We build machines with a vertical axis driven by a toothed belt from a drive in the cabinet.
We need a servo motor with holding brake and belt pulley, ready to bolt on.

1. Volume: 2,000 a year, one version.
2. It bolts to a NEMA 34 face: 86 mm square, four 6.6 mm holes on a 69.6 mm square, pilot 73 mm across and 2 mm high.
3. It drives an AT5 belt 16 mm wide, 120 mm per turn of the pulley. The belt's centre line is 22 mm in front of the mounting face. Both strands together pull up to 660 N.
4. It gives 5 N m rated and 6.3 N m peak at the pulley, and lifts a hanging 13 kg at 1,000 rpm.
5. It runs on our two-phase drive: 120 V DC link, 6 A rms a phase at most, 24 V for the brake, 5 V for feedback returned as RS-422 pairs. The drive has no temperature input, but an overheated motor must still stop the axis.
6. When power fails, the brake holds at least twice the load's torque, in its worst condition too.
7. Position is read to 0.02 mm of belt travel or finer.
8. Room: 250 mm behind the mounting face; 55 mm from the shaft's axis to the sides and below; 80 mm above, where all cables leave (bends not counted).
9. Mass: 7 kg at most, since one fitter lifts it into place.
10. Surroundings: 40 °C inside the machine, IP40.
11. Brake wear can be reset on the machine with hand tools, without opening the motor.
12. The maker is a small electric-motor works. Its winding machine lays wire through a needle 2 mm wide, and final assembly is by hand.

## Design

**What 13 kg asks of the shaft**

120 mm a turn on a 5 mm pitch means 24 teeth and a pitch radius of 19.1 mm. The load pulls 13 × 9.81 = 128 N, so it needs 2.4 N m, and at 1,000 rpm the belt runs at 2 m/s. That is about 255 W.

A small fast servo with a 5:1 reducer could do it. But its brake would sit on the motor's side, and one broken gear tooth would drop the load. I drive the pulley directly.

The drive's current then decides the motor. With four pole pairs, 5 N m at 4 A needs 5/(2 × 4 × 4) = 0.16 Wb rms linked per phase, or 0.22 at the peak. One eighth of a 47 mm bore, 80 mm long, passes about 0.74 mWb at a mean 0.5 T, so that takes some 300 turns in series. A hybrid rotor with 50 teeth needs a twelfth of that linkage, and 96 turns of 1.0 mm wire do it. A phase has about 0.43 ohm, so the copper loses 2 × 4² × 0.43 = 14 W.

The price is frequency. At 1,000 rpm the phases run at 833 Hz, where about 7 mH is 36.6 ohm. The back-EMF is 65 V, and a sine from 120 V is 85 V. With phase advance that leaves 2 × 85 × 65/(36.6 × 105), about 2.9 N m. The load's 2.4 N m fits under that, but iron losses have still to come off.

**Teeth and a gap of 0.14 mm**

The stator has eight poles of six teeth. Poles 45° apart are 6.25 tooth pitches apart, so each stands a quarter pitch on from the last, which gives two phases. The 160 sheets are stamped from 0.5 mm electrical steel and bonded. Four layers of six turns leave 3.8 mm between neighbouring coils, and the slot mouth is 2.5 mm, so the 2 mm needle passes. PET channels, sawn to length, line the slots, and a moulded PA6-GF30 insulator covers each end. A board on the rear insulator links the sixteen coil ends and reverses every second coil of a phase.

One magnet between two long cups would have only one 43 mm face to supply 80 mm of teeth. I use three magnets, each between two cups of 23 sheets. The shaft is stainless 303, because a magnetic one would bridge the magnets through their bores. One sheet serves all six cups: its lug lies a quarter pitch off a tooth, so a cup turned over stands half a pitch on.

Such a gap needs few fits between bearing and stack. The two bells are die-cast in A380, which at 2,000 a year suits their bosses, ribs and thin walls and asks for draft throughout. In each, the bearing seat and the stack's recess open to the same side, so one chucking turns both. Four M4 × 115 screws clamp bell, stack and bell, and run in open grooves behind four poles.

**The belt's pull**

The belt pulls 30.5 mm ahead of the front bearing's middle, and the bearings are 115.5 mm apart. The front one carries 660 × 146/115.5 = 834 N, the rear one 174 N. A 6004 rated at about 9.4 kN lasts (9,400/834)³ million turns, or 24,000 hours at 1,000 rpm. It also fixes the shaft endways. The rear 6201 floats against a wave washer, with an O-ring to stop it creeping.

At the 14 mm shoulder the bending stress is 660 × 19/268 = 47 MPa, so I give it a 1 mm radius. The pulley is a bought flanged one on a 5 mm key.

**What goes behind the motor**

The belt line is fixed at 22 mm, so the brake can't go in front. Inside the front bell it would put lining dust beside the windings and hide its adjustment. It goes at the tail.

The encoder could sit behind the brake, which would make it easy to reach. But there its disc would ride on the far end of a thin tail, in the linings' dust. I put it next to the rear bearing, where its brass hub stops on the inner ring and so sets the sensor's gap at 1.5 mm. The brake's counter plate, with a lip seal, is the wall between the two. The cost is that the brake comes off before the encoder can be reached.

A disc of 1,000 lines, doubled by the sensor chip and counted on four edges, gives 8,000 counts a turn, or 0.015 mm of belt. A 95 °C switch on the encoder board is to turn the signal pairs off; neither it nor the RS-422 driver is in the model yet. A drive that watches for a broken line then cuts the phases and closes the brake, so no temperature wire is needed.

An aluminium ring, turned from 6061, surrounds the encoder's cover and leads and carries the M16 and M12 glands and both earth screws. It is open to the rear, so the leads are laid in sight. A moulded cover keeps them off the disc and shaft.

**Springs that hold, a coil that lets go**

Six springs of 101 N press the armature on a two-faced disc. At a mean radius of 26.5 mm and a friction of 0.35 they hold 2 × 0.35 × 606 × 0.0265 = 11 N m; with poor friction of 0.2, 6.4 N m. A 24 V, 25 W coil opens a gap of 0.2 mm.

The magnet body is sand-cast ductile iron, machined where it works. The counter plate is turned and the armature laser-cut, both in mild steel and case-hardened. Three threaded bushes guide the armature and keep the brake together as one unit. They don't set the gap as well, because a spanner on them needs room at the side: even one 60 mm long, on a bush 36 mm from the axis, reaches out to 36 + 60 = 96 mm, where 55 mm is given. Three M5 set screws do it from behind. They pass through the magnet body and stand on the counter plate, and the three M4 brake screws pull the body against them.

To reset wear, the fitter supports the load, loosens the M4 screws, backs the set screws off a turn and tightens the M4 screws lightly until the gap is shut. Then the set screws are turned in until they touch, the M4 screws loosened by half a turn, each set screw given a quarter turn more, which is 0.8/4 = 0.2 mm, and the M4 screws tightened. Two hex keys do it, and the moulded rubber band stays on. The magnet body also has pivot holes for a hand release, which is not fitted.

**Putting it together**

1. Bearing and rotor go into the front bell.
2. The magnets pull sideways, so the shaft stands between centres while a slide lowers the stator over it.
3. The rear bell and tie screws follow, then phase plug, encoder board, hub with disc, and cover.
4. The gland ring goes on, its leads are laid, and the counter plate shuts it.
5. Splined hub, friction disc, brake, rubber band and pulley come last.

**Against the brief**

- Volume: the dies, moulds and stamping tools suit 2,000 a year. Needle: 2 mm through a 2.5 mm slot mouth, met. Hand assembly: met.
- Mounting face: 86 mm square, 6.6 mm holes on 69.6 mm, pilot 73 × 2 mm, met. Belt: 24 × 5 = 120 mm a turn, centred at 3 + 7 + 1.5 + 10.5 = 22 mm, met.
- Belt load: met for bearing life. Shaft fatigue at shoulder and keyway has a factor of about 2 by estimate; to be tested.
- 5 N m rated: about 4 A by estimate, to be tested. It holds at low speed only; at 1,000 rpm about 2.9 N m is left.
- 6.3 N m peak: about 6.5 N m at 6 A by estimate, a thin margin; to be tested.
- 13 kg at 1,000 rpm: 2.4 N m against about 2.9, less some 0.1 of drag. Iron loss at 833 Hz isn't counted, and (2.88 − 0.1 − 2.44) × 105 = 36 W of it takes the whole margin. It must be worked out before release; if it is more, the sheets must be thinner. To be tested, and the load can speed up only gently near the top.
- Supply: 120 V at 6 A at most and 24 V at 25/24 = 1.04 A, met; the RS-422 pairs wait for their driver. Overheating stop: open until the switch is drawn and the buyer confirms that the drive trips on dead pairs. The switch sits on the encoder board and not in the winding, so the trip is to be tested.
- Holding: 6.4 N m at a friction of 0.2 is 2.6 times the load, and twice the load needs a friction of about 0.15, or a little more as wear slackens the springs before a reset. Met if the friction stays above that, which is to be tested, as is the coil's pull, about 850 N by estimate against 630 N of springs. It falls as wear widens the gap, so the gap that calls for a reset is to be worked out.
- Position: the step of 0.015 mm a count is met. A disc 0.01 mm off centre, which the hub's play allows, adds 0.01 × 19.1/13 = 0.015 mm of error. Together that is 0.03 mm. If the 0.02 is meant as accuracy too, the hub needs a closer fit that keeps the disc within (0.02 − 0.015) × 13/19.1 = 0.003 mm of centre; to be tested.
- Room: 224 mm behind the face to the screw heads, 49 mm to the sides and below over the stretched band, and under 66 mm above. Met.
- Mass: 5.9 kg estimated from volumes, met.
- 40 °C: copper and brake coil give about 39 W. If the mount sheds 1 W/K, the motor nears 80 °C before iron losses, and 16 W of those would bring it to the switch's 95 °C. Beyond that the mount must shed more; to be tested.
- IP40: to be tested.
- Resetting the brake: the larger hex key, 3 mm, has a short arm of 20 mm, so it needs 224 + 20 = 244 mm behind the face. Its long arm of 63 mm swings inward across the brake's back and ends 63 − 36 = 27 mm past the axis. Met in the room given, without opening the motor; the reset is to be tested on the machine.

design.py (build123d, millimetres) builds the pieces and their assembly, and ends with product, the parts list, where each made piece names the folder of its shop programs. Its other words: bodies: what moves as one, the first standing still; joins: how the copies of a body hold; joints: a tree, each at 0 in the pose drawn; after: joints that move first; stops: copies that meet at the end of a range; springs: their two ends; cables: drawn only; order: each copy with the way it comes from, and how far; show: about six seconds of the product at work; stands: false if it is held, hung or bolted down; mounted: what a wall, door or bench holds; part_of: the larger machine; yearly: how many are made in a year; spec: the ratings, loads, sizes and flows of such a product; drives: what moves each axis; tools: tool points with their payload. Part 1 of 3:

FILE: design.py
"""Closed-loop hybrid servo motor, 86 mm frame, with encoder, holding brake and belt pulley.

The main pieces are built about their own z, which is the motor's axis and points to the pulley.
A station is a distance along that axis from the flange face; angles run from the top toward the front.
"""
from math import acos, cos, degrees, pi, radians, sin, sqrt, tan

from build123d import *


# ---- Stations
AXIS_HEIGHT = 48
STACK_FRONT, STACK_LENGTH = -28, 80
STACK_REAR = STACK_FRONT - STACK_LENGTH
REAR_BELL_LENGTH, RING_LENGTH = 41, 30
RING_FRONT = STACK_REAR - REAR_BELL_LENGTH
RING_REAR = RING_FRONT - RING_LENGTH

# ---- Bells; the flange is a NEMA 34 face
FLANGE, FLANGE_T, FLANGE_CORNER = 86, 8, 2
MOUNT_PITCH, MOUNT_HOLE, SCOOP_R = 69.6, 6.6, 6.2
PILOT_D, PILOT_BORE, PILOT_H = 73, 66, 2
BELL_D, LIP_H, LIP_NOTCH, SCOOP_NOTCH, ROOT_BLEND, FLANGE_EDGE, REAR_RIM_EDGE = 94, 2, 26, 9, 1, 0.8, 2
CAVITY_D, CAVITY_FLATS, BELL_WALL, FLOOR_BLEND = 83, 79.6, 3, 1.2
DRAFT_OUT, DRAFT_IN, DRAFT_PIN, CAST_STOCK = 0.8, 1.5, 2, 0.5
TIE_R, TIE_A, TIE_LENGTH, TIE_THREAD, TIE_SHANK = 40, 57, 115, 24, 3.5
TIE_BOSS, TIE_SINK, TIE_TAPPED = 8.4, 4.5, 12
POCKET_RIM, POCKET_LAND, TAP_CORE, TIE_RELIEF = 2, 5.3, 3.2, 6  # cored pockets and holes
M4_CLEAR, M4_CORE, M4_SINK_D, M3_CLEAR = 4.5, 3.3, 8, 3.2
LEAD_IN, EDGE = 0.5, 0.3
FRONT_BOSS_D, FRONT_BOSS_END, FRONT_HOLE, RIB_T, RIB_END = 49, -20.5, 36, 2.5, -12
REAR_BOSS_D, REAR_BOSS_END, REAR_HOLE, WEB_FRONT = 39, -9, 25, -23
WEB_REAR = WEB_FRONT - BELL_WALL
WINDOW_R, WINDOW_LONG, WINDOW_WIDE, WINDOW_CORNER = 29, 20, 14, 3  # for the phase plug and its latch
DOWEL_D, DOWEL_LENGTH, DOWEL_SEAT, DOWEL_GRIP, DOWEL_PLAY, DOWEL_BOSS = 2.5, 8, 5.5, 0.02, 0.1, 5.5
DOWEL_R, STACK_DOWEL_A, RING_DOWEL_A, PLATE_DOWEL_A = 39, TIE_A + 135, 180, 90  # they clock each section to the next

# ---- Bearings (bore, outside, inner ring, width) and what locates them
FRONT_BEARING, REAR_BEARING = (20, 42, 27, 12), (12, 32, 18.4, 10)
BEARING_CORNER = 0.6
FRONT_BEARING_AT, REAR_BEARING_AT = -2.5, -119
FRONT_BEARING_END = FRONT_BEARING_AT - FRONT_BEARING[3]
REAR_BEARING_END = REAR_BEARING_AT - REAR_BEARING[3]
BORE_CLIP = dict(groove=44.5, slot=1.85, thick=1.75, lug=5.9, back=4.1, hole=2.5, gap=7.1)  # DIN 472
FRONT_CLIP = dict(groove=19, slot=1.3, thick=1.2, lug=4, back=2.6, hole=2, gap=3.6, wide=4)  # DIN 471
HUB_CLIP = dict(groove=10.5, slot=1.1, thick=1, lug=3.3, back=1.8, hole=1.5, gap=3.3, wide=3.4)  # DIN 471
WAVE_OD, WAVE_ID, WAVE_T, WAVE_HIGH = 31.6, 26.4, 0.4, 1.6
O_RING_CORD, O_RING_GROOVE, O_RING_SLOT = 1.5, 34.5, 2.15
O_RING_AT = (REAR_BEARING_AT + REAR_BEARING_END) / 2

# ---- Stator
SHEET, STATOR_D, SEAT_PLAY, TIE_GROOVE = 0.5, 85, 0.04, 5
STATOR_SHEETS = round(STACK_LENGTH / SHEET)
POLES, POLE_TEETH, STATOR_BORE, AIR_GAP = 8, 6, 47, 0.14
POLE_W, SHOE_BACK, YOKE, SLOT_MOUTH, SLOT_CORNER = 9, 27, 35, 2.5, 0.5
TOOTH_W, STATOR_TOOTH_H, ROTOR_TOOTH_H = 1.2, 1.25, 1.5
POLE_PITCH = 360 / POLES
GAP_STOCK = 0.05  # a side, left by the dies on the bore and on the rotor for grinding
LINER_T, LINER_PLAY, LINER_OVER = 0.5, 0.02, 1.1
PAD_H, PAD_PLAY, INSULATOR_T, INSULATOR_BLEND, RIM_T, RIM_H, FENCE_H, MOULD_DRAFT = 1.2, 0.1, 1.3, 0.3, 1.1, 9, 7.5, 0.6
POST_R, POST_D, POST_H, PEG_D, PEG_HOLE, PEG_H = 35.4, 3.4, 11, 1.8, 2.3, 2.5
COIL_BUILD, COIL_OUT, WIRE_D = 4.3, 34, 1  # four layers of six turns leave 3.8 between two coils for a needle 2 wide
COIL_INSET = LINER_PLAY + LINER_T  # the wire lies on the liner
DECK = PAD_H + INSULATOR_T
INSULATOR_RIM = COIL_OUT + RIM_T

# ---- Rotor
ROTOR_D, ROTOR_TEETH, ROTOR_BORE = STATOR_BORE - 2 * AIR_GAP, 50, 17
TOOTH_PITCH = 360 / ROTOR_TEETH
ROTOR_SETS, CUP_SHEETS, MAGNET_D, MAGNET_T, SHIM_D, SHIM_T = 3, 23, 43, 3, 24, 1  # the magnets reach almost to the teeth's roots
CUP_LENGTH = CUP_SHEETS * SHEET
SET_PITCH = 2 * CUP_LENGTH + MAGNET_T + SHIM_T
SPACER_D, SPACER_LENGTH = 24, 10
LUG_SLOT_W, LUG_SLOT_FLOOR, LUG_CLEAR, LUG_PLAY = 4, 7.2, 0.2, 0.04

# ---- Shaft: NEMA 34 end, 14 x 37, with DIN 6885 keyways
OUTPUT_D, SHAFT_END, SHAFT_SHOULDER, COLLAR_D = 14, 37, 3, 25
SHAFT_D, TAIL_D, TAIL_AT, TAIL_TAPER, SHAFT_TAIL = 12, 11, -181.5, 1, -202  # the seal's lip passes clear over the tail's keyway
SHOULDER_BLEND, SEAT_BLEND = 1, 0.4  # against fatigue under the belt's pull
BEARING_GRIP, SLIP, GLUE_GAP, CENTRE_HOLE = 0.01, 0.02, 0.04, 3
PULLEY_KEY, PULLEY_KEY_AT = dict(wide=5, long=28, floor=4, top=9.3), 19.5
BRAKE_KEY = dict(wide=4, long=14, floor=3, top=7.3)
SHAFT_FLAT, SHAFT_FLAT_LENGTH = 5.5, 6  # for the encoder's set screw, in line with the rotor's lugs

# ---- Pulley: 24 teeth of the AT5 form (ISO 17396), for a belt 16 wide
PULLEY_TEETH, PULLEY_D, PULLEY_FACE = 24, 37, 21
AT5_DEPTH, AT5_FLOOR, AT5_FLANK, AT5_TIP_ROUND, AT5_ROOT_ROUND = 1.1, 2.7, 25, 0.6, 0.4
PULLEY_HUB_D, PULLEY_HUB, PULLEY_SCREW_AT = 28, 7, 4  # hub and inner flange
CHEEK_D, CHEEK_T, CHEEK_FLARE = 41, 1.5, 0.6
PULLEY_LENGTH = PULLEY_HUB + PULLEY_FACE + 2 * CHEEK_T

# ---- Boards and encoder
BOARD_T = 1.6
WINDING_BOARD_FLATS, WINDING_BOARD_BORE, COIL_PAD_R, COIL_PAD_A, COIL_PAD_HOLE = 69.8, 42, 28.4, 6, 1.4
PHASE_PLUG_R, PHASE_PLUG_A = 31, TIE_A - 1.5 * POLE_PITCH
PHASE_PLUG = dict(ways=4, pitch=3, long=15.7, wide=4.4, socket=9.9, nose=6.3, high=17.6, latch=6.4, lever=11)  # Molex Micro-Fit 3.0
PHASE_PIN_HOLE, PHASE_PEG_HOLE, PHASE_PEG_OUT, PHASE_PEG_PITCH = 1.02, 1.27, 1.96, 15
SIGNAL_PLUG_R, SIGNAL_PLUG_A = 26.5, 135
SIGNAL_PLUG = dict(ways=8, pitch=1.5, long=16.3, wide=6.4, socket=8.6, nose=6, high=11, latch=4.4, lever=2)  # Molex CLIK-Mate 1.5
ENCODER_BOARD_AT, ENCODER_BOARD_PLAY, ENCODER_BOARD_BORE = -143, 0.2, 18  # its rim is piloted in the bore for the ring's spigot
ENCODER_FACE = ENCODER_BOARD_AT - BOARD_T
LEAD_NOTCH_R, LEAD_NOTCH_W = 23, 20
BOARD_SCREW_R, BOARD_SCREW_A, BOARD_SCREW, BOARD_BOSS_D, BOARD_TAPPED = 28.5, 75, 10, 6.2, 8
BOARD_SCREWS = [(BOARD_SCREW_R, BOARD_SCREW_A + 120 * k) for k in range(3)]
SENSOR_A, SENSOR_W, SENSOR_H, SENSOR_GAP = 255, 4, 0.9, 1.5  # it reads across 1 to 2 of air, and up to 0.5 off the track
CODE_DISC_D, CODE_DISC_BORE, CODE_DISC_T, TRACK_R = 32, 16, 1, 13
CODE_DISC_REAR = ENCODER_FACE - SENSOR_H - SENSOR_GAP - CODE_DISC_T
CODE_HUB_D, CODE_HUB_LENGTH, CODE_DISC_PLAY = 22, 8, 0.4
CODE_NOSE_D = CODE_DISC_BORE - CODE_DISC_PLAY  # room to centre the track, and for the brass to grow inside the glass
CODE_NOSE = REAR_BEARING_END - CODE_DISC_REAR  # it stops on the rear bearing's inner ring, which sets the sensor's gap
CODE_SCREW_AT = CODE_DISC_REAR - CODE_HUB_LENGTH / 2
COVER_BORE, COVER_H, COVER_WALL, COVER_EDGE, GUARD_BORE, GUARD_H, EAR_W, EAR_T = 36, 14, 1.5, 2.5, 14, 30.5, 7, 2

# ---- Gland ring
RING_D, FLAT_LENGTH, GLAND_AT = 90, 22.3, -160.5
POWER_A, POWER_FLAT = -23, 43.5
SIGNAL_A, SIGNAL_FLAT = 20, 44.1
EARTH_A, EARTH_FLAT, EARTH_WASHER_T = 55, 44.5, 1.2
RING_BORE, SPIGOT_D, SPIGOT_H = 64, 70, 2
RING_SCREW_R, RING_SCREW, RING_BOSS, RING_TAPPED = 39, 35, 9.4, 11.5
LUG_R, LUG_T, LUG_POCKET_W, LUG_POCKET_H, LUG_TAPPED = 36, 0.75, 10, 7.5, 8  # inner earth point, at the top
GLAND_PITCH, GLAND_THREAD, GLAND_DOME, GLAND_SQUEEZE = 1.5, 6, 2.5, 0.7
POWER_GLAND = dict(thread=16, flats=18, base=3.5, nut=8, hexagon=4.2, high=22, mouth=10, cable=4.4)
SIGNAL_GLAND = dict(thread=12, flats=14, base=2.5, nut=4.5, hexagon=3, high=14.5, mouth=8.4, cable=7)

# ---- Brake: 11 N m at a friction of 0.35, 24 V, three M4 on a 72 circle
PLATE_D, PLATE_T, PLATE_SPIGOT, PLATE_PLAY, PLATE_HOLE, PLATE_RECESS_D, PLATE_RECESS, PLATE_BLEND = 84, 3, 3, 0.1, 14, 26, 1.5, 0.5
SEAL_D, SEAL_T, SEAL_SEAT, SEAL_WALL, SEAL_GRIP = 19, 3, 3.2, 0.8, 0.15  # keeps the linings' dust from the encoder
LINING_D, LINING_BORE, LINING_T, CARRIER_T, NECK_D, NECK_LENGTH = 60, 46, 1.5, 3, 28, 9.5
ARMATURE_T, ARMATURE_BORE, BRAKE_GAP, BRAKE_WEAR = 6, 29, 0.2, 1.5
BUSH_D, BUSH_PITCH, BUSH_BORE, BUSH_PLAY, BUSH_FLATS, BUSH_ENGAGED, BUSH_TAPPED = 7, 0.75, 4.2, 0.3, 25.4 * 5 / 16, 7, 9.5  # M7 x 0.75
BUSH_NOSE_D, BUSH_NOSE, BUSH_NOSE_HOLE, BUSH_CORE = 5.6, 3.2, 5.8, 6.3
BUSH_SHORT = 2  # from the counter plate: room for all the wear and for shutting the gap
SPLINE_TEETH, SPLINE_MODULE, SPLINE_FLANK, SPLINE_PLAY, HUB_LENGTH = 22, 1, 20, 0.1, 16
DISC_FRONT = RING_REAR - PLATE_T
HUB_FRONT = DISC_FRONT - 1  # its circlip clears the counter plate when the stack is a sheet long or short
DISC_REAR = DISC_FRONT - CARRIER_T - 2 * LINING_T
ARMATURE_REAR = DISC_REAR - ARMATURE_T
POLE_FACE = ARMATURE_REAR - BRAKE_GAP
BRAKE_D, BRAKE_LENGTH, BRAKE_DRAFT, BRAKE_EDGE, BAND_SEAT = 86.6, 24.8, 2, 1.5, 7.8
BRAKE_REAR = POLE_FACE - BRAKE_LENGTH
BRAKE_BORE, GROOVE_IN, GROOVE_OUT, GROOVE_DEPTH, SAND_STOCK = 26, 23, 31, 19, 1.5
COIL_PLAY, COIL_SUNK, RESIN_SUNK, LEAD_WAY_D = 0.5, 1.5, 0.5, 6
BRAKE_SCREW_R, BRAKE_SCREW_A, BRAKE_SCREW, BRAKE_TAPPED, LOCK_WASHER_T = 36, 62, 50, 11, 0.9
GAP_SCREW_A, GAP_SCREW_D, GAP_SCREW, GAP_TAPPED, GAP_CLEAR = 84, 5, 35, 12, 6  # M5: a quarter turn is the brake's gap
SPRINGS, SPRING_R, SPRING_D, SPRING_WIRE, SPRING_COILS = 6, 18, 6.6, 1.3, 10
SPRING_FITTED, SPRING_FREE, SPRING_POCKET = 19, 24.2, 7  # 101 N each
RELEASE_A, RELEASE_FLAT, RELEASE_FLAT_W, RELEASE_FLAT_AT = 70, 41.4, 9.5, -204.3
RELEASE_AT, RELEASE_HOLE, RELEASE_SINK, RELEASE_DEPTH = -205, 3, 4.6, 3.5  # it ends short of the bush's hole beside it
BRAKE_CABLE_A, BRAKE_CABLE_AT, BRAKE_CABLE_D, BRAKE_GLAND_D, BRAKE_GLAND_DEPTH = 25, -210.3, 6.5, 12, 15.5
SADDLE_SPAN, SADDLE_W, SADDLE_T, SADDLE_BOSS, SADDLE_TOP, SADDLE_BLEND, SADDLE_EDGE = 40, 7.5, 2, 16.5, 45.2, 4, 0.6
CAP_T, CAP_SQUEEZE = 4, 0.35
LEAD_D, CORE_D, BRAKE_LEAD_PITCH = 1.6, 0.9, 2.4
BAND_FRONT, BAND_W, BAND_D, BAND_WALL, BAND_STRETCH = -174.5, 25, 96, 1.3, 0.95
BAND_RIB, BAND_MID_AT, BAND_MID_D, BAND_MID_W, BAND_LIP = 3.6, 12, 94.8, 2.4, 3

UP = (Align.CENTER, Align.CENTER, Align.MIN)
DOWN = (Align.CENTER, Align.CENTER, Align.MAX)


# ---------------------------------------------------------------- sketches and outlines
def polar(r, angle):
    return r * cos(radians(angle)), r * sin(radians(angle))


def turned(point, angle):
    c, s = polar(1, angle)
    return point[0] * c - point[1] * s, point[0] * s + point[1] * c


def circle_of(r, first, count):
    return [polar(r, first + 360 * k / count) for k in range(count)]


def slope(angle, length):
    return length * tan(radians(angle))


def half_section(points):
    """A sketch to revolve, from (radius, z) corners."""
    with BuildSketch(Plane.XZ) as section:
        Polygon(*points, align=None)
    return section.sketch


def sleeve_section(bore, outside, low, high, edge=EDGE):
    """A plain sleeve with its four edges broken."""
    with BuildSketch(Plane.XZ) as section:
        with Locations((bore / 2, low)):
            Rectangle((outside - bore) / 2, high - low, align=Align.MIN)
        chamfer(section.vertices(), edge)
    return section.sketch


def bore_profile(d, low, high, edge=LEAD_IN):
    """A through bore with a lead-in at each end, from its high end down."""
    return [(d / 2 + edge, high), (d / 2, high - edge), (d / 2, low + edge), (d / 2 + edge, low)]


def radial_plane(r, angle, z):
    """Square to a radius: its z points outward and its x along the axis."""
    return Plane(origin=(*polar(r, angle), z), x_dir=(0, 0, 1), z_dir=(*polar(1, angle), 0))


def flank_points(module, teeth, flank, thinning, root, tip):
    """Root, middle and tip of one involute flank, as (radius, degrees from the tooth's middle)."""
    base = module * teeth / 2 * cos(radians(flank))
    involute = lambda a: tan(a) - a
    half = (pi * module / 2 - thinning) / (module * teeth) + involute(radians(flank))
    return [(r, degrees(half - involute(acos(min(base / r, 1))))) for r in (root, (root + tip) / 2, tip)]


def toothed(teeth, flank):
    """A wheel's outline with a tooth on +x."""
    root, middle, tip = flank
    with BuildSketch() as wheel:
        with BuildLine():
            for k in range(teeth):
                a, pitch = 360 * k / teeth, 360 / teeth
                ThreePointArc(*[polar(r, a - half) for r, half in flank])
                CenterArc((0, 0), tip[0], a - tip[1], 2 * tip[1])
                ThreePointArc(*[polar(r, a + half) for r, half in flank[::-1]])
                CenterArc((0, 0), root[0], a + root[1], pitch - 2 * root[1])
        make_face()
    return wheel.sketch


def keyway(key):
    """DIN 6885 keyway of a hub, on +x."""
    with BuildSketch() as way:
        Rectangle(key["top"], key["wide"], align=(Align.MIN, Align.CENTER))
    return way.sketch


def slot_side(inset, mouth):
    """One side of a winding slot whose middle is +x, from the shoe's tip to the yoke's corner."""
    half = POLE_PITCH / 2
    back, side, yoke = SHOE_BACK + inset, POLE_W / 2 + inset, YOKE - inset
    tip = (back * sin(radians(half)) - mouth / 2) / cos(radians(half))
    return [turned(p, -half) for p in ((back, tip), (back, side), (yoke, side), (yoke, slope(half, yoke)))]


def slot_outline(inset=0, mouth=SLOT_MOUTH):
    side = slot_side(inset, mouth)
    return [*side, *[(x, -y) for x, y in side[-2::-1]]]


def open_slot(inset=0, mouth=SLOT_MOUTH):
    """The slot with its mouth, which opens into the bore."""
    inside = STATOR_BORE / 2 - 1
    return [(inside, -mouth / 2), *slot_outline(inset, mouth), (inside, mouth / 2)]


def tooth_gap(r, depth):
    """The gap between two teeth on radius r, about +x; depth runs outward, or inward if negative."""
    half = r * sin(radians(TOOTH_PITCH / 2)) - TOOTH_W / 2
    clear = r - 0.1 * depth
    return [(clear, -half), (r + depth, -0.8 * half), (r + depth, 0.8 * half), (clear, half)]


STATOR_GAPS = [POLE_PITCH * pole + TOOTH_PITCH * (k + 1 - POLE_TEETH / 2) for pole in range(POLES) for k in range(POLE_TEETH - 1)]
ROTOR_GAPS = [TOOTH_PITCH * (k + 0.25) for k in range(ROTOR_TEETH)]  # a quarter pitch off the lug: a cup turned over is half a pitch on
TIES = circle_of(TIE_R, TIE_A, 4)
MOUNTS = circle_of(MOUNT_PITCH / sqrt(2), 45, 4)
RING_SCREWS = circle_of(RING_SCREW_R, 45, 4)
BRAKE_SCREWS = circle_of(BRAKE_SCREW_R, BRAKE_SCREW_A, 3)
GAP_SCREWS = circle_of(BRAKE_SCREW_R, GAP_SCREW_A, 3)
SPRING_SEATS = circle_of(SPRING_R, 0, SPRINGS)
STACK_DOWEL, RING_DOWEL, PLATE_DOWEL = (polar(DOWEL_R, a) for a in (STACK_DOWEL_A, RING_DOWEL_A, PLATE_DOWEL_A))
DOWEL_FIT, DOWEL_HOLE = DOWEL_D - DOWEL_GRIP, DOWEL_D + DOWEL_PLAY


# ---------------------------------------------------------------- bells
def bell_lips(bore, scooped):
    with BuildSketch() as lips:
        shrunk = slope(DRAFT_OUT, CAST_STOCK - STACK_FRONT) * scooped
        Circle(BELL_D / 2 - shrunk)
        Rectangle(FLANGE - 2 * shrunk, FLANGE - 2 * shrunk, mode=Mode.INTERSECT)
        Circle(bore / 2, mode=Mode.SUBTRACT)
        with PolarLocations(0, 2, angular_range=180):
            Rectangle(2 * FLANGE, LIP_NOTCH, mode=Mode.SUBTRACT)
        if scooped:
            with PolarLocations(0, 2, 45, 180):
                Rectangle(2 * FLANGE, SCOOP_NOTCH, mode=Mode.SUBTRACT)
    return lips.sketch


def bell_room(mouth, floor):
    """A bell's hollow follows its outside, from z = mouth to z = floor."""
    depth, way = abs(floor - mouth), 1 if floor > mouth else -1
    with BuildPart() as room:
        with BuildSketch(Plane((0, 0, mouth), (1, 0, 0), (0, 0, way))):
            Circle(CAVITY_D / 2)
            Rectangle(CAVITY_FLATS, CAVITY_FLATS, mode=Mode.INTERSECT)
        extrude(amount=depth, taper=DRAFT_IN)
        fillet(room.faces().sort_by(Axis.Z)[-1 if way > 0 else 0].edges(), FLOOR_BLEND)
    return room.part


def drafted(places, d, start, end, draft):
    """Cones of diameter d at z = start, which widen by draft toward z = end."""
    radii = (d / 2, d / 2 + slope(draft, abs(end - start)))
    with BuildPart() as cones:
        with Locations(*[(x, y, min(start, end)) for x, y in places]):
            Cone(*(radii if start < end else radii[::-1]), abs(end - start), align=UP)
    return cones.part


def inner_bosses(places, d, tip, root):
    """Bosses that stand on a bell's floor or against its wall."""
    with BuildPart() as bosses:
        add(drafted(places, d, tip, root, DRAFT_IN))
        Cylinder(CAVITY_D / 2 + 0.4, 4 * REAR_BELL_LENGTH, mode=Mode.INTERSECT)
    return bosses.part


def flange_pockets():
    """One on each side of a mounting hole keeps the corner from casting thick."""
    edge, land, r = FLANGE / 2 - POCKET_RIM, MOUNT_PITCH / 2 - POCKET_LAND, CAVITY_D / 2 + 1.5
    with BuildSketch() as pocket:
        Polygon((edge, sqrt(r**2 - edge**2)), (edge, land), (sqrt(r**2 - land**2), land), align=None)
        fillet(pocket.vertices(), FLOOR_BLEND)
        mirror(about=Plane.XZ)
    with BuildSketch() as pockets:
        with PolarLocations(0, 4):
            add(pocket.sketch)
    return pockets.sketch


def scoops():
    """For the heads of the mounting screws."""
    with BuildPart() as scoop:
        add(drafted(MOUNTS, 2 * SCOOP_R, -FLANGE_T, STACK_FRONT - LIP_H, DRAFT_OUT))
        fillet(scoop.edges().group_by(Axis.Z)[-1], ROOT_BLEND)
    return scoop.part


FRONT_PINS_MEET = (STACK_FRONT - TIE_SINK) / 2


def front_bell_casting():
    """As it leaves the die, which parts at the flange face."""
    top, shoulder, floor = CAST_STOCK, STACK_FRONT - CAST_STOCK, -BELL_WALL
    rim, seat = STATOR_D / 2 - CAST_STOCK, FRONT_BEARING[1] / 2 - CAST_STOCK
    with BuildPart() as bell:
        with BuildSketch(Plane.XY.offset(top)):
            RectangleRounded(FLANGE, FLANGE, FLANGE_CORNER)
        extrude(amount=top - STACK_FRONT, dir=(0, 0, -1), taper=DRAFT_OUT)
        # corners turned back behind the flange
        with BuildSketch(Plane.XZ) as relief:
            Polygon((BELL_D / 2 - slope(DRAFT_OUT, top + FLANGE_T), -FLANGE_T), (BELL_D / 2 - slope(DRAFT_OUT, top - STACK_FRONT), STACK_FRONT),
                    (FLANGE, STACK_FRONT), (FLANGE, -FLANGE_T), align=None)
            fillet(relief.vertices().group_by(Axis.Y)[-1].sort_by(Axis.X)[0], ROOT_BLEND)
        revolve(axis=Axis.Z, mode=Mode.SUBTRACT)
        fillet(bell.edges().filter_by_position(Axis.Z, -FLANGE_T - 0.01, -FLANGE_T + 0.01).sort_by_distance((0, 0, -FLANGE_T))[-4:], FLANGE_EDGE)
        with Locations((0, 0, STACK_FRONT)):
            Cylinder(rim, CAST_STOCK, align=DOWN)
        extrude(bell_lips(2 * rim, True).moved(Pos(0, 0, STACK_FRONT)), amount=LIP_H, dir=(0, 0, -1))
        add(scoops(), mode=Mode.SUBTRACT)
        # room for the coil ends, with bosses and ribs
        add(bell_room(shoulder, floor), mode=Mode.SUBTRACT)
        add(inner_bosses([(0, 0)], FRONT_BOSS_D, FRONT_BOSS_END, floor + 1))
        fillet(bell.edges(Select.NEW), FLOOR_BLEND)
        add(inner_bosses(TIES, TIE_BOSS, shoulder, floor + 1))
        add(inner_bosses([STACK_DOWEL], DOWEL_BOSS, shoulder, floor + 1))
        add(inner_bosses(TIES, M4_SINK_D + BELL_WALL, -TIE_SINK - 2, floor + 1))
        with BuildSketch(Plane.XY.offset(floor + 1)):
            with PolarLocations((FRONT_BOSS_D + CAVITY_FLATS) / 4, 4, TIE_A - POLE_PITCH):
                Rectangle((CAVITY_FLATS - FRONT_BOSS_D) / 2 + 4, RIB_T + 0.5)
        extrude(amount=floor + 1 - RIB_END, dir=(0, 0, -1), taper=DRAFT_IN)
        # pilot, and the cored bearing seat
        revolve(half_section([(PILOT_BORE / 2 - 0.2, top), (PILOT_D / 2 + CAST_STOCK, top), (PILOT_D / 2 + CAST_STOCK - 0.1, PILOT_H + top),
                              (PILOT_BORE / 2 - 0.1, PILOT_H + top)]), Axis.Z)
        seat_floor, hole = FRONT_BEARING_AT - CAST_STOCK, FRONT_HOLE / 2 - CAST_STOCK
        revolve(half_section([(0, top), (hole - 0.1, top), (hole, seat_floor), (seat - slope(DRAFT_IN, seat_floor - FRONT_BOSS_END), seat_floor),
                              (seat, FRONT_BOSS_END), (0, FRONT_BOSS_END)]), Axis.Z, mode=Mode.SUBTRACT)
        # cored pockets and holes
        extrude(flange_pockets().moved(Pos(0, 0, top)), amount=top + TIE_SINK, dir=(0, 0, -1), taper=DRAFT_PIN + 1, mode=Mode.SUBTRACT)
        add(drafted(TIES, M4_SINK_D, -TIE_SINK, PILOT_H + top, DRAFT_PIN + 1), mode=Mode.SUBTRACT)
        add(drafted(MOUNTS, MOUNT_HOLE - CAST_STOCK, top, -FLANGE_T, -DRAFT_PIN - 1), mode=Mode.SUBTRACT)
        for mouth in (-TIE_SINK, shoulder):
            add(drafted(TIES, M4_CLEAR - 1.4, FRONT_PINS_MEET, mouth, DRAFT_PIN), mode=Mode.SUBTRACT)
    return bell.part


def front_seat_profile():
    """The bearing's seat and the hole beyond it, from the boss's end inward, as (radius, z)."""
    seat = FRONT_BEARING[1] / 2
    return [(seat + LEAD_IN, FRONT_BOSS_END), (seat, FRONT_BOSS_END + LEAD_IN), (seat, FRONT_BEARING_AT), (FRONT_HOLE / 2, FRONT_BEARING_AT), (FRONT_HOLE / 2, CAST_STOCK)]


def stack_seat(way):
    """The recess in the lips, from their ends to the shoulder at z = 0; way is the side on which the stack lies."""
    r = STATOR_D / 2
    return [(r + 0.3, way * LIP_H), (r, way * (LIP_H - 0.3)), (r, 0), (TIE_R - TIE_BOSS, 0)]


def pilot_profile():
    """The flange face and the pilot, from the axis outward."""
    inner, outer = PILOT_BORE / 2, PILOT_D / 2
    return [(inner - 1, PILOT_H), (outer - LEAD_IN, PILOT_H), (outer, PILOT_H - LEAD_IN), (outer, 0), (FLANGE / sqrt(2), 0)]


def make_front_bell():
    with BuildPart() as bell:
        add(front_bell_casting())
        seat = [(r, z + STACK_FRONT) for r, z in stack_seat(-1)]
        revolve(half_section([*seat, (seat[-1][0], seat[0][1])]), Axis.Z, mode=Mode.SUBTRACT)
        revolve(half_section([(0, FRONT_BOSS_END), *front_seat_profile(), (0, CAST_STOCK)]), Axis.Z, mode=Mode.SUBTRACT)
        with Locations((0, 0, FRONT_BEARING_END)):
            Cylinder(BORE_CLIP["groove"] / 2, BORE_CLIP["slot"], align=DOWN, mode=Mode.SUBTRACT)
        face = pilot_profile()
        revolve(half_section([*face, (face[-1][0], 2 * PILOT_H), (face[0][0], 2 * PILOT_H)]), Axis.Z, mode=Mode.SUBTRACT)
        with Locations(*MOUNTS):
            Cylinder(MOUNT_HOLE / 2, 2 * FLANGE_T + 1, mode=Mode.SUBTRACT)
        with Locations(*TIES):
            Cylinder(M4_CLEAR / 2, -STACK_FRONT, align=DOWN, mode=Mode.SUBTRACT)
        with Locations((*STACK_DOWEL, STACK_FRONT)):
            Cylinder(DOWEL_FIT / 2, DOWEL_SEAT, align=UP, mode=Mode.SUBTRACT)
    return bell.part


REAR_SEAT_FLOOR = REAR_BEARING_END - WAVE_HIGH - STACK_REAR
BOARD_SEAT = ENCODER_BOARD_AT - STACK_REAR
REAR_PINS_MEET = (WEB_FRONT - REAR_BELL_LENGTH) / 2


def rear_bell_casting():
    """As it leaves the die, which parts at the stack's shoulder, z = 0."""
    end, rim = -REAR_BELL_LENGTH - CAST_STOCK, STATOR_D / 2 - CAST_STOCK
    seat = REAR_BEARING[1] / 2 - CAST_STOCK
    with BuildPart() as bell:
        with BuildSketch():
            Rectangle(FLANGE, FLANGE)
        extrude(amount=-end, dir=(0, 0, -1), taper=DRAFT_OUT)
        Cone(BELL_D / 2 - slope(DRAFT_OUT, -end), BELL_D / 2, -end, align=DOWN, mode=Mode.INTERSECT)
        fillet(bell.edges().group_by(Axis.Z)[0], REAR_RIM_EDGE)
        Cylinder(rim, CAST_STOCK, align=UP)
        extrude(bell_lips(2 * rim, False), amount=LIP_H, dir=(0, 0, 1))
        # winding side and encoder side of the web
        add(bell_room(CAST_STOCK, WEB_FRONT), mode=Mode.SUBTRACT)
        add(bell_room(end, WEB_REAR), mode=Mode.SUBTRACT)
        add(inner_bosses([(0, 0)], REAR_BOSS_D, REAR_BOSS_END, WEB_FRONT - 1))
        fillet(bell.edges(Select.NEW), FLOOR_BLEND)
        add(inner_bosses(TIES, TIE_BOSS, CAST_STOCK, WEB_FRONT - 1))
        add(inner_bosses(RING_SCREWS, RING_BOSS, end, WEB_REAR + 1))
        add(inner_bosses([STACK_DOWEL], DOWEL_BOSS, CAST_STOCK, WEB_FRONT - 1))
        add(inner_bosses([RING_DOWEL], DOWEL_BOSS, end, WEB_REAR + 1))
        add(inner_bosses([polar(*place) for place in BOARD_SCREWS], BOARD_BOSS_D, BOARD_SEAT - CAST_STOCK, WEB_REAR + 1))
        seat_floor, hole = REAR_SEAT_FLOOR + CAST_STOCK, REAR_HOLE / 2 - CAST_STOCK
        revolve(half_section([(0, WEB_REAR), (hole, WEB_REAR), (hole + 0.1, seat_floor), (seat - slope(DRAFT_IN, REAR_BOSS_END - seat_floor), seat_floor),
                              (seat, REAR_BOSS_END), (0, REAR_BOSS_END)]), Axis.Z, mode=Mode.SUBTRACT)
        with BuildSketch(Plane.XY.offset(WEB_FRONT + FLOOR_BLEND)):
            with PolarLocations(WINDOW_R, 1, PHASE_PLUG_A):
                RectangleRounded(WINDOW_WIDE, WINDOW_LONG, WINDOW_CORNER)
        extrude(amount=BELL_WALL + FLOOR_BLEND, dir=(0, 0, -1), taper=DRAFT_IN, mode=Mode.SUBTRACT)
        # the screws' bosses are cored from both sides
        add(drafted(TIES, TAP_CORE, CAST_STOCK, -TIE_TAPPED, -DRAFT_IN), mode=Mode.SUBTRACT)
        add(drafted(TIES, TIE_RELIEF, end, -TIE_TAPPED, -DRAFT_IN), mode=Mode.SUBTRACT)
        for mouth in (end, WEB_FRONT + FLOOR_BLEND):
            add(drafted(RING_SCREWS, TAP_CORE - 0.7, REAR_PINS_MEET, mouth, DRAFT_PIN), mode=Mode.SUBTRACT)
    return bell.part


def rear_seat_profile():
    seat = REAR_BEARING[1] / 2
    return [(seat + LEAD_IN, REAR_BOSS_END), (seat, REAR_BOSS_END - LEAD_IN), (seat, REAR_SEAT_FLOOR), (REAR_HOLE / 2 - 0.5, REAR_SEAT_FLOOR)]


def spigot_seat_profile():
    """The four bosses are bored for the ring's spigot and the board's rim, and the board's bosses faced."""
    r, end = SPIGOT_D / 2, -REAR_BELL_LENGTH
    return [(r + LEAD_IN, end), (r, end + LEAD_IN), (r, BOARD_SEAT), (REAR_BOSS_D / 2, BOARD_SEAT)]


def make_rear_bell():
    end = -REAR_BELL_LENGTH
    with BuildPart() as bell:
        add(rear_bell_casting())
        for profile in (stack_seat(1), rear_seat_profile(), spigot_seat_profile()):
            revolve(half_section([*profile, (profile[-1][0], profile[0][1])]), Axis.Z, mode=Mode.SUBTRACT)
        Cylinder(REAR_HOLE / 2, REAR_BELL_LENGTH, align=DOWN, mode=Mode.SUBTRACT)
        with Locations((0, 0, O_RING_AT - STACK_REAR)):
            Cylinder(O_RING_GROOVE / 2, O_RING_SLOT, mode=Mode.SUBTRACT)
        with Locations((0, 0, end)):
            Cylinder(BELL_D, 1, align=DOWN, mode=Mode.SUBTRACT)
        with Locations(*TIES):
            Cylinder(2, TIE_TAPPED, align=DOWN, mode=Mode.SUBTRACT)  # M4
        with Locations(*[(x, y, end) for x, y in RING_SCREWS]):
            Cylinder(2, RING_TAPPED, align=UP, mode=Mode.SUBTRACT)  # M4
            Cylinder(M4_CORE / 2, WEB_FRONT + FLOOR_BLEND - end, align=UP, mode=Mode.SUBTRACT)
        with Locations(*[(*polar(*place), BOARD_SEAT) for place in BOARD_SCREWS]):
            Cylinder(1.5, BOARD_TAPPED, align=UP, mode=Mode.SUBTRACT)  # M3
        with Locations((*RING_DOWEL, end), (*STACK_DOWEL, -DOWEL_SEAT)):
            Cylinder(DOWEL_FIT / 2, DOWEL_SEAT, align=UP, mode=Mode.SUBTRACT)
    return bell.part


# ---------------------------------------------------------------- stator
def stator_rim():
    """The sheet's outline, with open grooves for the tie screws behind four poles."""
    with BuildSketch() as rim:
        Circle((STATOR_D - SEAT_PLAY) / 2)
        with PolarLocations(TIE_R + TIE_GROOVE / 2, 4):
            SlotOverall(2 * TIE_GROOVE, TIE_GROOVE, mode=Mode.SUBTRACT)
    return rim.sketch


def winding_slot(inset=0, mouth=SLOT_MOUTH, corner=SLOT_CORNER):
    with BuildSketch() as slot:
        Polygon(*open_slot(inset, mouth), align=None)
        fillet([v for v in slot.vertices() if abs(v.Y) > mouth], corner)
    return slot.sketch


def stator_bore(stock=0):
    """The bore with the gaps between the teeth of each shoe."""
    with BuildSketch() as bore:
        Circle(STATOR_BORE / 2 - stock)
        with Locations(*[Rot(0, 0, a) for a in STATOR_GAPS]):
            Polygon(*tooth_gap(STATOR_BORE / 2, STATOR_TOOTH_H), align=None)
    return bore.sketch


SHEET_DOWEL = turned(STACK_DOWEL, -TIE_A)  # behind a pole that has no tie screw


def make_stator_lamination():
    with BuildPart() as sheet:
        with BuildSketch():
            add(stator_rim())
            add(stator_bore(), mode=Mode.SUBTRACT)
            with PolarLocations(0, POLES, POLE_PITCH / 2):
                add(winding_slot(), mode=Mode.SUBTRACT)
            with Locations(SHEET_DOWEL):
                Circle(DOWEL_HOLE / 2, mode=Mode.SUBTRACT)
        extrude(amount=SHEET)
    return sheet.part


LINER_MOUTH, LINER_LENGTH = SLOT_MOUTH + 0.4, STACK_LENGTH + 2 * LINER_OVER
LINER_BEND = 0.15  # inner radius of its corners


def liner_line():
    """The middle of the wall, from one shoe round the slot to the next."""
    return slot_outline(LINER_PLAY + LINER_T / 2, LINER_MOUTH)


def make_slot_liner():
    with BuildPart() as liner:
        with BuildSketch():
            with BuildLine():
                FilletPolyline(*liner_line(), radius=LINER_BEND + LINER_T / 2)
            trace(line_width=LINER_T)
        extrude(amount=LINER_LENGTH)
    return liner.part


def insulator_rim():
    with BuildSketch() as rim:
        RegularPolygon(INSULATOR_RIM, POLES, major_radius=False, rotation=POLE_PITCH / 2)
        RegularPolygon(COIL_OUT, POLES, major_radius=False, rotation=POLE_PITCH / 2, mode=Mode.SUBTRACT)
    return rim.sketch


def make_pole_insulator():
    """Stands on the stack's face, z = 0, on pads that fit between the liners' ends; its openings are flush with the liners."""
    fence = SHOE_BACK + COIL_INSET - INSULATOR_T
    with BuildPart() as insulator:
        with BuildSketch(Plane.XY.offset(PAD_H)):
            RegularPolygon(INSULATOR_RIM, POLES, major_radius=False, rotation=POLE_PITCH / 2)
            RegularPolygon(fence, POLES, major_radius=False, rotation=POLE_PITCH / 2, mode=Mode.SUBTRACT)
            with PolarLocations(0, POLES, POLE_PITCH / 2):
                add(winding_slot(COIL_INSET, LINER_MOUTH, INSULATOR_BLEND), mode=Mode.SUBTRACT)
            add(insulator_rim())
        extrude(amount=INSULATOR_T)
        with BuildSketch():  # a pad on each pole
            with PolarLocations((fence + INSULATOR_RIM) / 2, POLES):
                Rectangle(INSULATOR_RIM - fence, POLE_W - 2 * PAD_PLAY)
        extrude(amount=PAD_H)
        with BuildSketch(Plane.XY.offset(DECK)):  # outer wall
            add(insulator_rim())
        extrude(amount=RIM_H - DECK, taper=MOULD_DRAFT)
        with BuildSketch(Plane.XY.offset(DECK)):  # a fence on each shoe keeps the wire from the bore
            with PolarLocations(fence + INSULATOR_T / 2, POLES):
                Rectangle(INSULATOR_T, 2 * POLE_W)
        extrude(amount=FENCE_H - DECK, taper=MOULD_DRAFT)
        with PolarLocations(POST_R, 4, POLE_PITCH / 2):  # posts and pegs for the winding board
            with Locations((0, 0, POST_H)):
                Cone(POST_D / 2, POST_D / 2 - slope(MOULD_DRAFT, POST_H - PAD_H), POST_H - PAD_H, align=DOWN)
                Cylinder(PEG_D / 2, PEG_H, align=UP)
    return insulator.part


def make_stator_coil():
    """Wound tight on the liners round a pole on +x; z = 0 is the middle of the stack."""
    wide, long = POLE_W + 2 * COIL_INSET, STACK_LENGTH + 2 * DECK
    with BuildPart() as coil:
        with BuildSketch(Plane.YZ.offset(SHOE_BACK + COIL_INSET)):
            RectangleRounded(wide + 2 * COIL_BUILD, long + 2 * COIL_BUILD, COIL_BUILD + 0.5)
            Rectangle(wide, long, mode=Mode.SUBTRACT)
        extrude(amount=COIL_OUT - SHOE_BACK - COIL_INSET)
        fillet(coil.faces().filter_by(Plane.YZ).edges(), WIRE_D / 2)
    return coil.part


def pin_row(plug):
    return [plug["pitch"] * (k - (plug["ways"] - 1) / 2) for k in range(plug["ways"])]


COIL_PADS = [[polar(COIL_PAD_R, POLE_PITCH * (k + 0.5) + side * COIL_PAD_A) for side in (-1, 1)] for k in range(POLES)]  # start, finish
COIL_SENSE = [(-1) ** (k // 2) for k in range(POLES)]  # a phase's poles stand 12.5 teeth apart, so every second one is fed at its finish
PHASE_PEGS = [(PHASE_PEG_OUT, side * PHASE_PEG_PITCH / 2) for side in (-1, 1)]


def winding_board_outline():
    with BuildSketch() as outline:
        RegularPolygon(WINDING_BOARD_FLATS / 2, POLES, major_radius=False)
        Circle(WINDING_BOARD_BORE / 2, mode=Mode.SUBTRACT)
    return outline.sketch


def make_winding_board():
    """Links the sixteen coil ends into two phases; the socket stands on +x."""
    with BuildPart() as board:
        with BuildSketch():
            add(winding_board_outline())
            with PolarLocations(POST_R, 4, POLE_PITCH):
                Circle(PEG_HOLE / 2, mode=Mode.SUBTRACT)
            with Locations(*[pad for pair in COIL_PADS for pad in pair]):
                Circle(COIL_PAD_HOLE / 2, mode=Mode.SUBTRACT)
            with Locations(*[(PHASE_PLUG_R, y) for y in pin_row(PHASE_PLUG)]):
                Circle(PHASE_PIN_HOLE / 2, mode=Mode.SUBTRACT)
            with Locations(*[(PHASE_PLUG_R + x, y) for x, y in PHASE_PEGS]):
                Circle(PHASE_PEG_HOLE / 2, mode=Mode.SUBTRACT)
        extrude(amount=BOARD_T)
    return board.part


# ---------------------------------------------------------------- rotor
def rotor_bore():
    """The bore with the lug that runs in the shaft's slot."""
    with BuildSketch() as bore:
        Circle(ROTOR_BORE / 2)
        with Locations((LUG_SLOT_FLOOR + LUG_CLEAR, 0)):
            Rectangle(LUG_SLOT_W, LUG_SLOT_W - LUG_PLAY, align=(Align.MIN, Align.CENTER), mode=Mode.SUBTRACT)
    return bore.sketch


def rotor_rim(stock=0):
    with BuildSketch() as rim:
        Circle(ROTOR_D / 2 + stock)
        with Locations(*[Rot(0, 0, a) for a in ROTOR_GAPS]):
            Polygon(*tooth_gap(ROTOR_D / 2, -ROTOR_TOOTH_H)[::-1], align=None, mode=Mode.SUBTRACT)
    return rim.sketch


def make_rotor_lamination():
    with BuildPart() as sheet:
        with BuildSketch():
            add(rotor_rim())
            add(rotor_bore(), mode=Mode.SUBTRACT)
        extrude(amount=SHEET)
    return sheet.part


def plain_ring(bore, outside, high, edge=0.2):
    with BuildPart() as ring:
        revolve(sleeve_section(bore, outside, 0, high, edge), Axis.Z)
    return ring.part


def make_rotor_magnet():
    """Its marked north face is the one at z = MAGNET_T."""
    return plain_ring(ROTOR_BORE + 0.1, MAGNET_D, MAGNET_T)


def make_rotor_shim():
    return plain_ring(ROTOR_BORE, SHIM_D, SHIM_T, 0.05)


def make_rotor_spacer():
    return plain_ring(ROTOR_BORE, SPACER_D, SPACER_LENGTH, LEAD_IN)


COLLAR_REAR = STACK_FRONT + SPACER_LENGTH
BRAKE_KEY_AT = HUB_FRONT - HUB_LENGTH / 2
SHAFT_RADII = [d / 2 for d in (OUTPUT_D - SLIP, FRONT_BEARING[0] + BEARING_GRIP, COLLAR_D, ROTOR_BORE - GLUE_GAP, REAR_BEARING[0] + BEARING_GRIP, SHAFT_D - SLIP, TAIL_D - SLIP)]
SHAFT_GROOVES = [(FRONT_CLIP, FRONT_BEARING_AT), (HUB_CLIP, HUB_FRONT), (HUB_CLIP, HUB_FRONT - HUB_LENGTH - HUB_CLIP["slot"])]  # circlip, rear wall
SHAFT_BLENDS = {SHAFT_SHOULDER: SHOULDER_BLEND, FRONT_BEARING_END: SEAT_BLEND, COLLAR_REAR: SEAT_BLEND, REAR_BEARING_AT: SEAT_BLEND}  # at the foot of each shoulder


def shaft_profile():
    """From the pulley's end to the tail, with a lead-in on every step."""
    output, front, collar, rotor, rear, seal, tail = SHAFT_RADII
    return [(output - LEAD_IN, SHAFT_END), (output, SHAFT_END - LEAD_IN), (output, SHAFT_SHOULDER),
            (front - LEAD_IN, SHAFT_SHOULDER), (front, SHAFT_SHOULDER - LEAD_IN), (front, FRONT_BEARING_END),
            (collar - EDGE, FRONT_BEARING_END), (collar, FRONT_BEARING_END - EDGE), (collar, COLLAR_REAR + EDGE), (collar - EDGE, COLLAR_REAR),
            (rotor, COLLAR_REAR), (rotor, REAR_BEARING_AT + EDGE), (rotor - EDGE, REAR_BEARING_AT),
            (rear, REAR_BEARING_AT), (rear, REAR_BEARING_END), (seal, REAR_BEARING_END), (seal, TAIL_AT + TAIL_TAPER),
            (tail, TAIL_AT), (tail, SHAFT_TAIL + LEAD_IN), (tail - LEAD_IN, SHAFT_TAIL)]


def make_shaft():
    cone = CENTRE_HOLE / 2 / tan(radians(30))
    with BuildPart() as shaft:
        with BuildSketch(Plane.XZ) as section:
            Polygon((0, SHAFT_END - cone), (CENTRE_HOLE / 2, SHAFT_END), *shaft_profile(), (CENTRE_HOLE / 2, SHAFT_TAIL), (0, SHAFT_TAIL + cone), align=None)
            for z, blend in SHAFT_BLENDS.items():
                fillet(section.vertices().filter_by_position(Axis.Y, z - 0.01, z + 0.01).sort_by(Axis.X)[0], blend)
            for clip, z in SHAFT_GROOVES:
                with Locations((clip["groove"] / 2, z)):
                    Rectangle(COLLAR_D, clip["slot"], align=Align.MIN, mode=Mode.SUBTRACT)
        revolve(axis=Axis.Z)
        for key, z in ((PULLEY_KEY, PULLEY_KEY_AT), (BRAKE_KEY, BRAKE_KEY_AT)):
            with BuildSketch(radial_plane(key["floor"], 0, z)):
                SlotOverall(key["long"], key["wide"])
            extrude(amount=OUTPUT_D, mode=Mode.SUBTRACT)
        with BuildSketch(radial_plane(LUG_SLOT_FLOOR, 0, (STACK_FRONT + REAR_BEARING_AT) / 2)):  # slot for the lugs of the rotor's sheets
            SlotOverall(STACK_FRONT - REAR_BEARING_AT + 2 * LUG_SLOT_W, LUG_SLOT_W)
        extrude(amount=SHAFT_D, mode=Mode.SUBTRACT)
        with Locations(radial_plane(SHAFT_FLAT, 0, CODE_SCREW_AT)):
            Box(SHAFT_FLAT_LENGTH, SHAFT_D, SHAFT_D, align=UP, mode=Mode.SUBTRACT)
    return shaft.part


# ---------------------------------------------------------------- pulley
def pulley_profile():
    """The outside, from the hub's end at z = 0; both flanges are flared to lead the belt in."""
    hub, tip, rim = PULLEY_HUB_D / 2, PULLEY_D / 2, CHEEK_D / 2
    first, last = PULLEY_HUB + CHEEK_T, PULLEY_LENGTH - CHEEK_T
    return [(hub - LEAD_IN, 0), (hub, LEAD_IN), (hub, PULLEY_HUB), (rim, PULLEY_HUB), (rim, first - CHEEK_FLARE), (tip, first),
            (0.8 * tip, first), (0.8 * tip, last), (tip, last), (rim, last + CHEEK_FLARE), (rim, PULLEY_LENGTH)]


def pulley_teeth():
    floor, half = PULLEY_D / 2 - AT5_DEPTH, AT5_FLOOR / 2
    with BuildSketch() as teeth:
        Circle(PULLEY_D / 2)
        with PolarLocations(floor, PULLEY_TEETH):
            Polygon((0, -half), (AT5_DEPTH, -half - slope(AT5_FLANK, AT5_DEPTH)), (AT5_DEPTH, half + slope(AT5_FLANK, AT5_DEPTH)), (0, half), align=None, mode=Mode.SUBTRACT)
        roots, tips = teeth.vertices().group_by(lambda corner: round(corner.center().length, 2))
        fillet(tips, AT5_TIP_ROUND)
        fillet(roots, AT5_ROOT_ROUND)
    return teeth.sketch


def make_pulley():
    with BuildPart() as pulley:
        revolve(half_section([*pulley_profile(), *bore_profile(OUTPUT_D, 0, PULLEY_LENGTH, SHOULDER_BLEND)]), Axis.Z)
        with BuildSketch(Plane.XY.offset(PULLEY_HUB + CHEEK_T)):
            add(pulley_teeth())
            Circle(OUTPUT_D / 2, mode=Mode.SUBTRACT)
        extrude(amount=PULLEY_FACE)
        extrude(keyway(PULLEY_KEY), amount=PULLEY_LENGTH, mode=Mode.SUBTRACT)
        with Locations(radial_plane(0, 0, PULLEY_SCREW_AT)):
            Cylinder(2, PULLEY_HUB_D, align=UP, mode=Mode.SUBTRACT)  # M4
    return pulley.part


# ---------------------------------------------------------------- encoder
def on_encoder_board(r, angle):
    """Board and cover face the rear, with the sensor on their +x."""
    return polar(r, SENSOR_A - angle)


def encoder_board_outline():
    with BuildSketch() as outline:
        Circle((SPIGOT_D - ENCODER_BOARD_PLAY) / 2)
        with PolarLocations(LEAD_NOTCH_R + LEAD_NOTCH_W / 2, 1, SENSOR_A - PHASE_PLUG_A):  # the phase leads pass here
            RectangleRounded(LEAD_NOTCH_W, LEAD_NOTCH_W, 2, mode=Mode.SUBTRACT)
        Circle(ENCODER_BOARD_BORE / 2, mode=Mode.SUBTRACT)
    return outline.sketch


BOARD_HOLES = [on_encoder_board(*place) for place in BOARD_SCREWS]


def make_encoder_board():
    with BuildPart() as board:
        with BuildSketch():
            add(encoder_board_outline())
            with Locations(*BOARD_HOLES):
                Circle(M3_CLEAR / 2, mode=Mode.SUBTRACT)
        extrude(amount=BOARD_T)
    return board.part


def code_hub_profile():
    """From the nose's end to the back; the disc lies against the face at z = 0."""
    nose, body = CODE_NOSE_D / 2, CODE_HUB_D / 2
    return [(nose - EDGE, CODE_NOSE), (nose, CODE_NOSE - EDGE), (nose, 0),
            (body, 0), (body, EDGE - CODE_HUB_LENGTH), (body - EDGE, -CODE_HUB_LENGTH)]

def make_encoder_hub():
    with BuildPart() as hub:
        revolve(half_section([*code_hub_profile(), *bore_profile(SHAFT_D, -CODE_HUB_LENGTH, CODE_NOSE, EDGE)[::-1]]), Axis.Z)
        with Locations(radial_plane(0, 0, -CODE_HUB_LENGTH / 2)):
            Cylinder(1.5, CODE_HUB_D, align=UP, mode=Mode.SUBTRACT)  # M3
    return hub.part


def make_code_disc():
    return plain_ring(CODE_DISC_BORE, CODE_DISC_D, CODE_DISC_T, 0.1)


def make_photo_sensor():
    with BuildPart() as sensor:
        Box(SENSOR_W, SENSOR_W, SENSOR_H, align=UP)
    return sensor.part


def cover_body(wall=0):
    """The room under the cover, or the cover's outside if wall is its thickness; the board's face is z = 0."""
    cup, guard, roof = COVER_BORE / 2 + wall, GUARD_BORE / 2 + wall, COVER_H - COVER_WALL + wall
    with BuildPart() as body:
        with BuildSketch(Plane.XZ) as section:
            Polygon((0, 0), (cup, 0), (cup - slope(DRAFT_IN, roof), roof), (guard + slope(DRAFT_IN, GUARD_H - roof), roof), (guard, GUARD_H), (0, GUARD_H), align=None)
            root, rim = section.vertices().group_by(Axis.Y)[1].sort_by(Axis.X)
            fillet(rim, COVER_EDGE - COVER_WALL + wall)
            fillet(root, COVER_EDGE - wall)
        revolve(axis=Axis.Z)
    return body.part


def make_encoder_cover():
    """Shuts in disc and sensor; its tube guards the shaft as far as the seal, so that no lead can touch what turns."""
    with BuildPart() as cover:
        add(cover_body(COVER_WALL))
        with BuildSketch():
            for x, y in BOARD_HOLES:
                SlotCenterPoint((x / 2, y / 2), (x, y), EAR_W)
            with Locations(*BOARD_HOLES):
                Circle(M3_CLEAR / 2, mode=Mode.SUBTRACT)
        extrude(amount=EAR_T)
        add(cover_body(), mode=Mode.SUBTRACT)
    return cover.part


PLUG_WALL, CONTACT_D, LATCH_W, LATCH_T, CATCH_H, CATCH_OUT = 0.6, 0.6, 3.4, 1, 1.4, 1.1


def plug_nose(plug):
    return plug["wide"] - 2 * PLUG_WALL, plug["ways"] * plug["pitch"]


def socket(plug):
    """A shrouded header that stands on the board at z = 0; the shroud's keys are left off"""
    with BuildPart() as header:
        Box(plug["wide"], plug["long"], plug["socket"], align=UP)
        with Locations((0, 0, plug["socket"])):
            Box(*plug_nose(plug), plug["nose"], align=DOWN, mode=Mode.SUBTRACT)
        with Locations(*[(0, y) for y in pin_row(plug)]):
            Cylinder(CONTACT_D / 2, plug["socket"] - PLUG_WALL, align=UP)
    return header.part


def plug_body(plug):
    """Its latch faces the shaft, where a finger has room; the latch's hook is left off"""
    wide, long = plug_nose(plug)
    root = (plug["socket"] + plug["high"]) / 2
    with BuildPart() as housing:
        with Locations((0, 0, plug["high"])):
            Box(wide, long, plug["high"] - plug["socket"] + plug["nose"], align=DOWN)
            Box(wide, long + 2 * PLUG_WALL, plug["high"] - plug["socket"], align=DOWN)
        with Locations((-plug["latch"] / 2, 0, root)):
            Box(plug["latch"], LATCH_W, LATCH_T)
        with Locations((LATCH_T / 2 - plug["latch"], 0, plug["high"])):
            Box(LATCH_T, LATCH_W, plug["lever"], align=DOWN)
        with Locations(*[(0, y) for y in pin_row(plug)]):
            Cylinder(CONTACT_D / 2, plug["socket"], align=UP, mode=Mode.SUBTRACT)
    return housing.part


def make_phase_socket():
    with BuildPart() as header:
        add(socket(PHASE_PLUG))
        with Locations((-PHASE_PLUG["wide"] / 2, 0, PHASE_PLUG["socket"] - CATCH_H)):  # the latch's catch
            Box(CATCH_OUT, LATCH_W, CATCH_H, align=(Align.MAX, Align.CENTER, Align.CENTER))
        with Locations(*[(0, y) for y in pin_row(PHASE_PLUG)]):
            Cylinder(PHASE_PIN_HOLE / 2 - 0.1, 2 * BOARD_T, align=DOWN)
        with Locations(*PHASE_PEGS):  # they key it to the board
            Cylinder(PHASE_PEG_HOLE / 2 - 0.1, 2 * BOARD_T)
    return header.part


def make_phase_plug():
    return plug_body(PHASE_PLUG)


def make_signal_socket():
    return socket(SIGNAL_PLUG)


def make_signal_plug():
    return plug_body(SIGNAL_PLUG)


# ---------------------------------------------------------------- gland ring
PORTS = [(POWER_A, POWER_FLAT, POWER_GLAND["thread"]), (SIGNAL_A, SIGNAL_FLAT, SIGNAL_GLAND["thread"]), (EARTH_A, EARTH_FLAT, 4)]  # angle, flat, thread
RING_SINK = 4.5


def ring_outside():
    """From the spigot's end to the rear face; z = 0 bears on the rear bell."""
    spigot, r = (SPIGOT_D - SEAT_PLAY) / 2, RING_D / 2
    return [(spigot - LEAD_IN, SPIGOT_H), (spigot, SPIGOT_H - LEAD_IN), (spigot, 0), (r - 0.3, 0), (r, -0.3), (r, LEAD_IN - RING_LENGTH), (r - LEAD_IN, -RING_LENGTH)]


def ring_inside():
    return bore_profile(RING_BORE, -RING_LENGTH, SPIGOT_H)


def make_gland_ring():
    """Open at both ends: the leads are laid in sight, before the counter plate shuts it."""
    with BuildPart() as ring:
        revolve(half_section([*ring_outside(), *ring_inside()[::-1]]), Axis.Z)
        for angle, flat, thread in PORTS:
            with Locations(radial_plane(flat, angle, 0)):
                Box(2 * FLAT_LENGTH, RING_D, RING_D, align=UP, mode=Mode.SUBTRACT)
            with Locations(radial_plane(flat, angle, GLAND_AT - RING_FRONT)):
                Cylinder(thread / 2, flat - RING_BORE / 2 + 2, align=DOWN, mode=Mode.SUBTRACT)
        with Locations(*[(x, y, RING_SINK - RING_LENGTH) for x, y in RING_SCREWS]):
            Cylinder(M4_SINK_D / 2, RING_SINK, align=DOWN, mode=Mode.SUBTRACT)
            Cylinder(M4_CLEAR / 2, RING_LENGTH, align=UP, mode=Mode.SUBTRACT)
        with Locations(*[(x, y, -RING_LENGTH) for x, y in BRAKE_SCREWS]):
            Cylinder(2, BRAKE_TAPPED, align=UP, mode=Mode.SUBTRACT)  # M4
        with BuildSketch(Plane.XY.offset(-RING_LENGTH)):  # pocket for the earth lug
            SlotCenterPoint((RING_BORE / 2, 0), (LUG_R, 0), LUG_POCKET_W)
        extrude(amount=LUG_POCKET_H, mode=Mode.SUBTRACT)
        with Locations((LUG_R, 0, LUG_POCKET_H - RING_LENGTH)):
            Cylinder(2, LUG_TAPPED, align=UP, mode=Mode.SUBTRACT)  # M4
        with Locations(RING_DOWEL):
            Cylinder(DOWEL_HOLE / 2, DOWEL_LENGTH / 2, align=DOWN, mode=Mode.SUBTRACT)
        with Locations((*PLATE_DOWEL, -RING_LENGTH)):
            Cylinder(DOWEL_FIT / 2, DOWEL_SEAT, align=UP, mode=Mode.SUBTRACT)
    return ring.part


def hexagon(flats, low, high):
    with BuildPart() as nut:
        with BuildSketch(Plane.XY.offset(low)):
            RegularPolygon(flats / 2, 6, major_radius=False)
        extrude(amount=high)
        revolve(sleeve_section(1, flats * 1.17, low, low + high, 0.06 * flats), Axis.Z, mode=Mode.INTERSECT)
    return nut.part


def gland_body(size):
    """Seats on z = 0, with its entry thread below."""
    r = size["thread"] / 2
    with BuildPart() as body:
        add(hexagon(size["flats"], 0, size["base"]))
        revolve(sleeve_section(1, 2 * r, -GLAND_THREAD, size["nut"] + size["hexagon"], LEAD_IN), Axis.Z)
        Cylinder(size["mouth"] / 2, 3 * size["high"], mode=Mode.SUBTRACT)
    return body.part
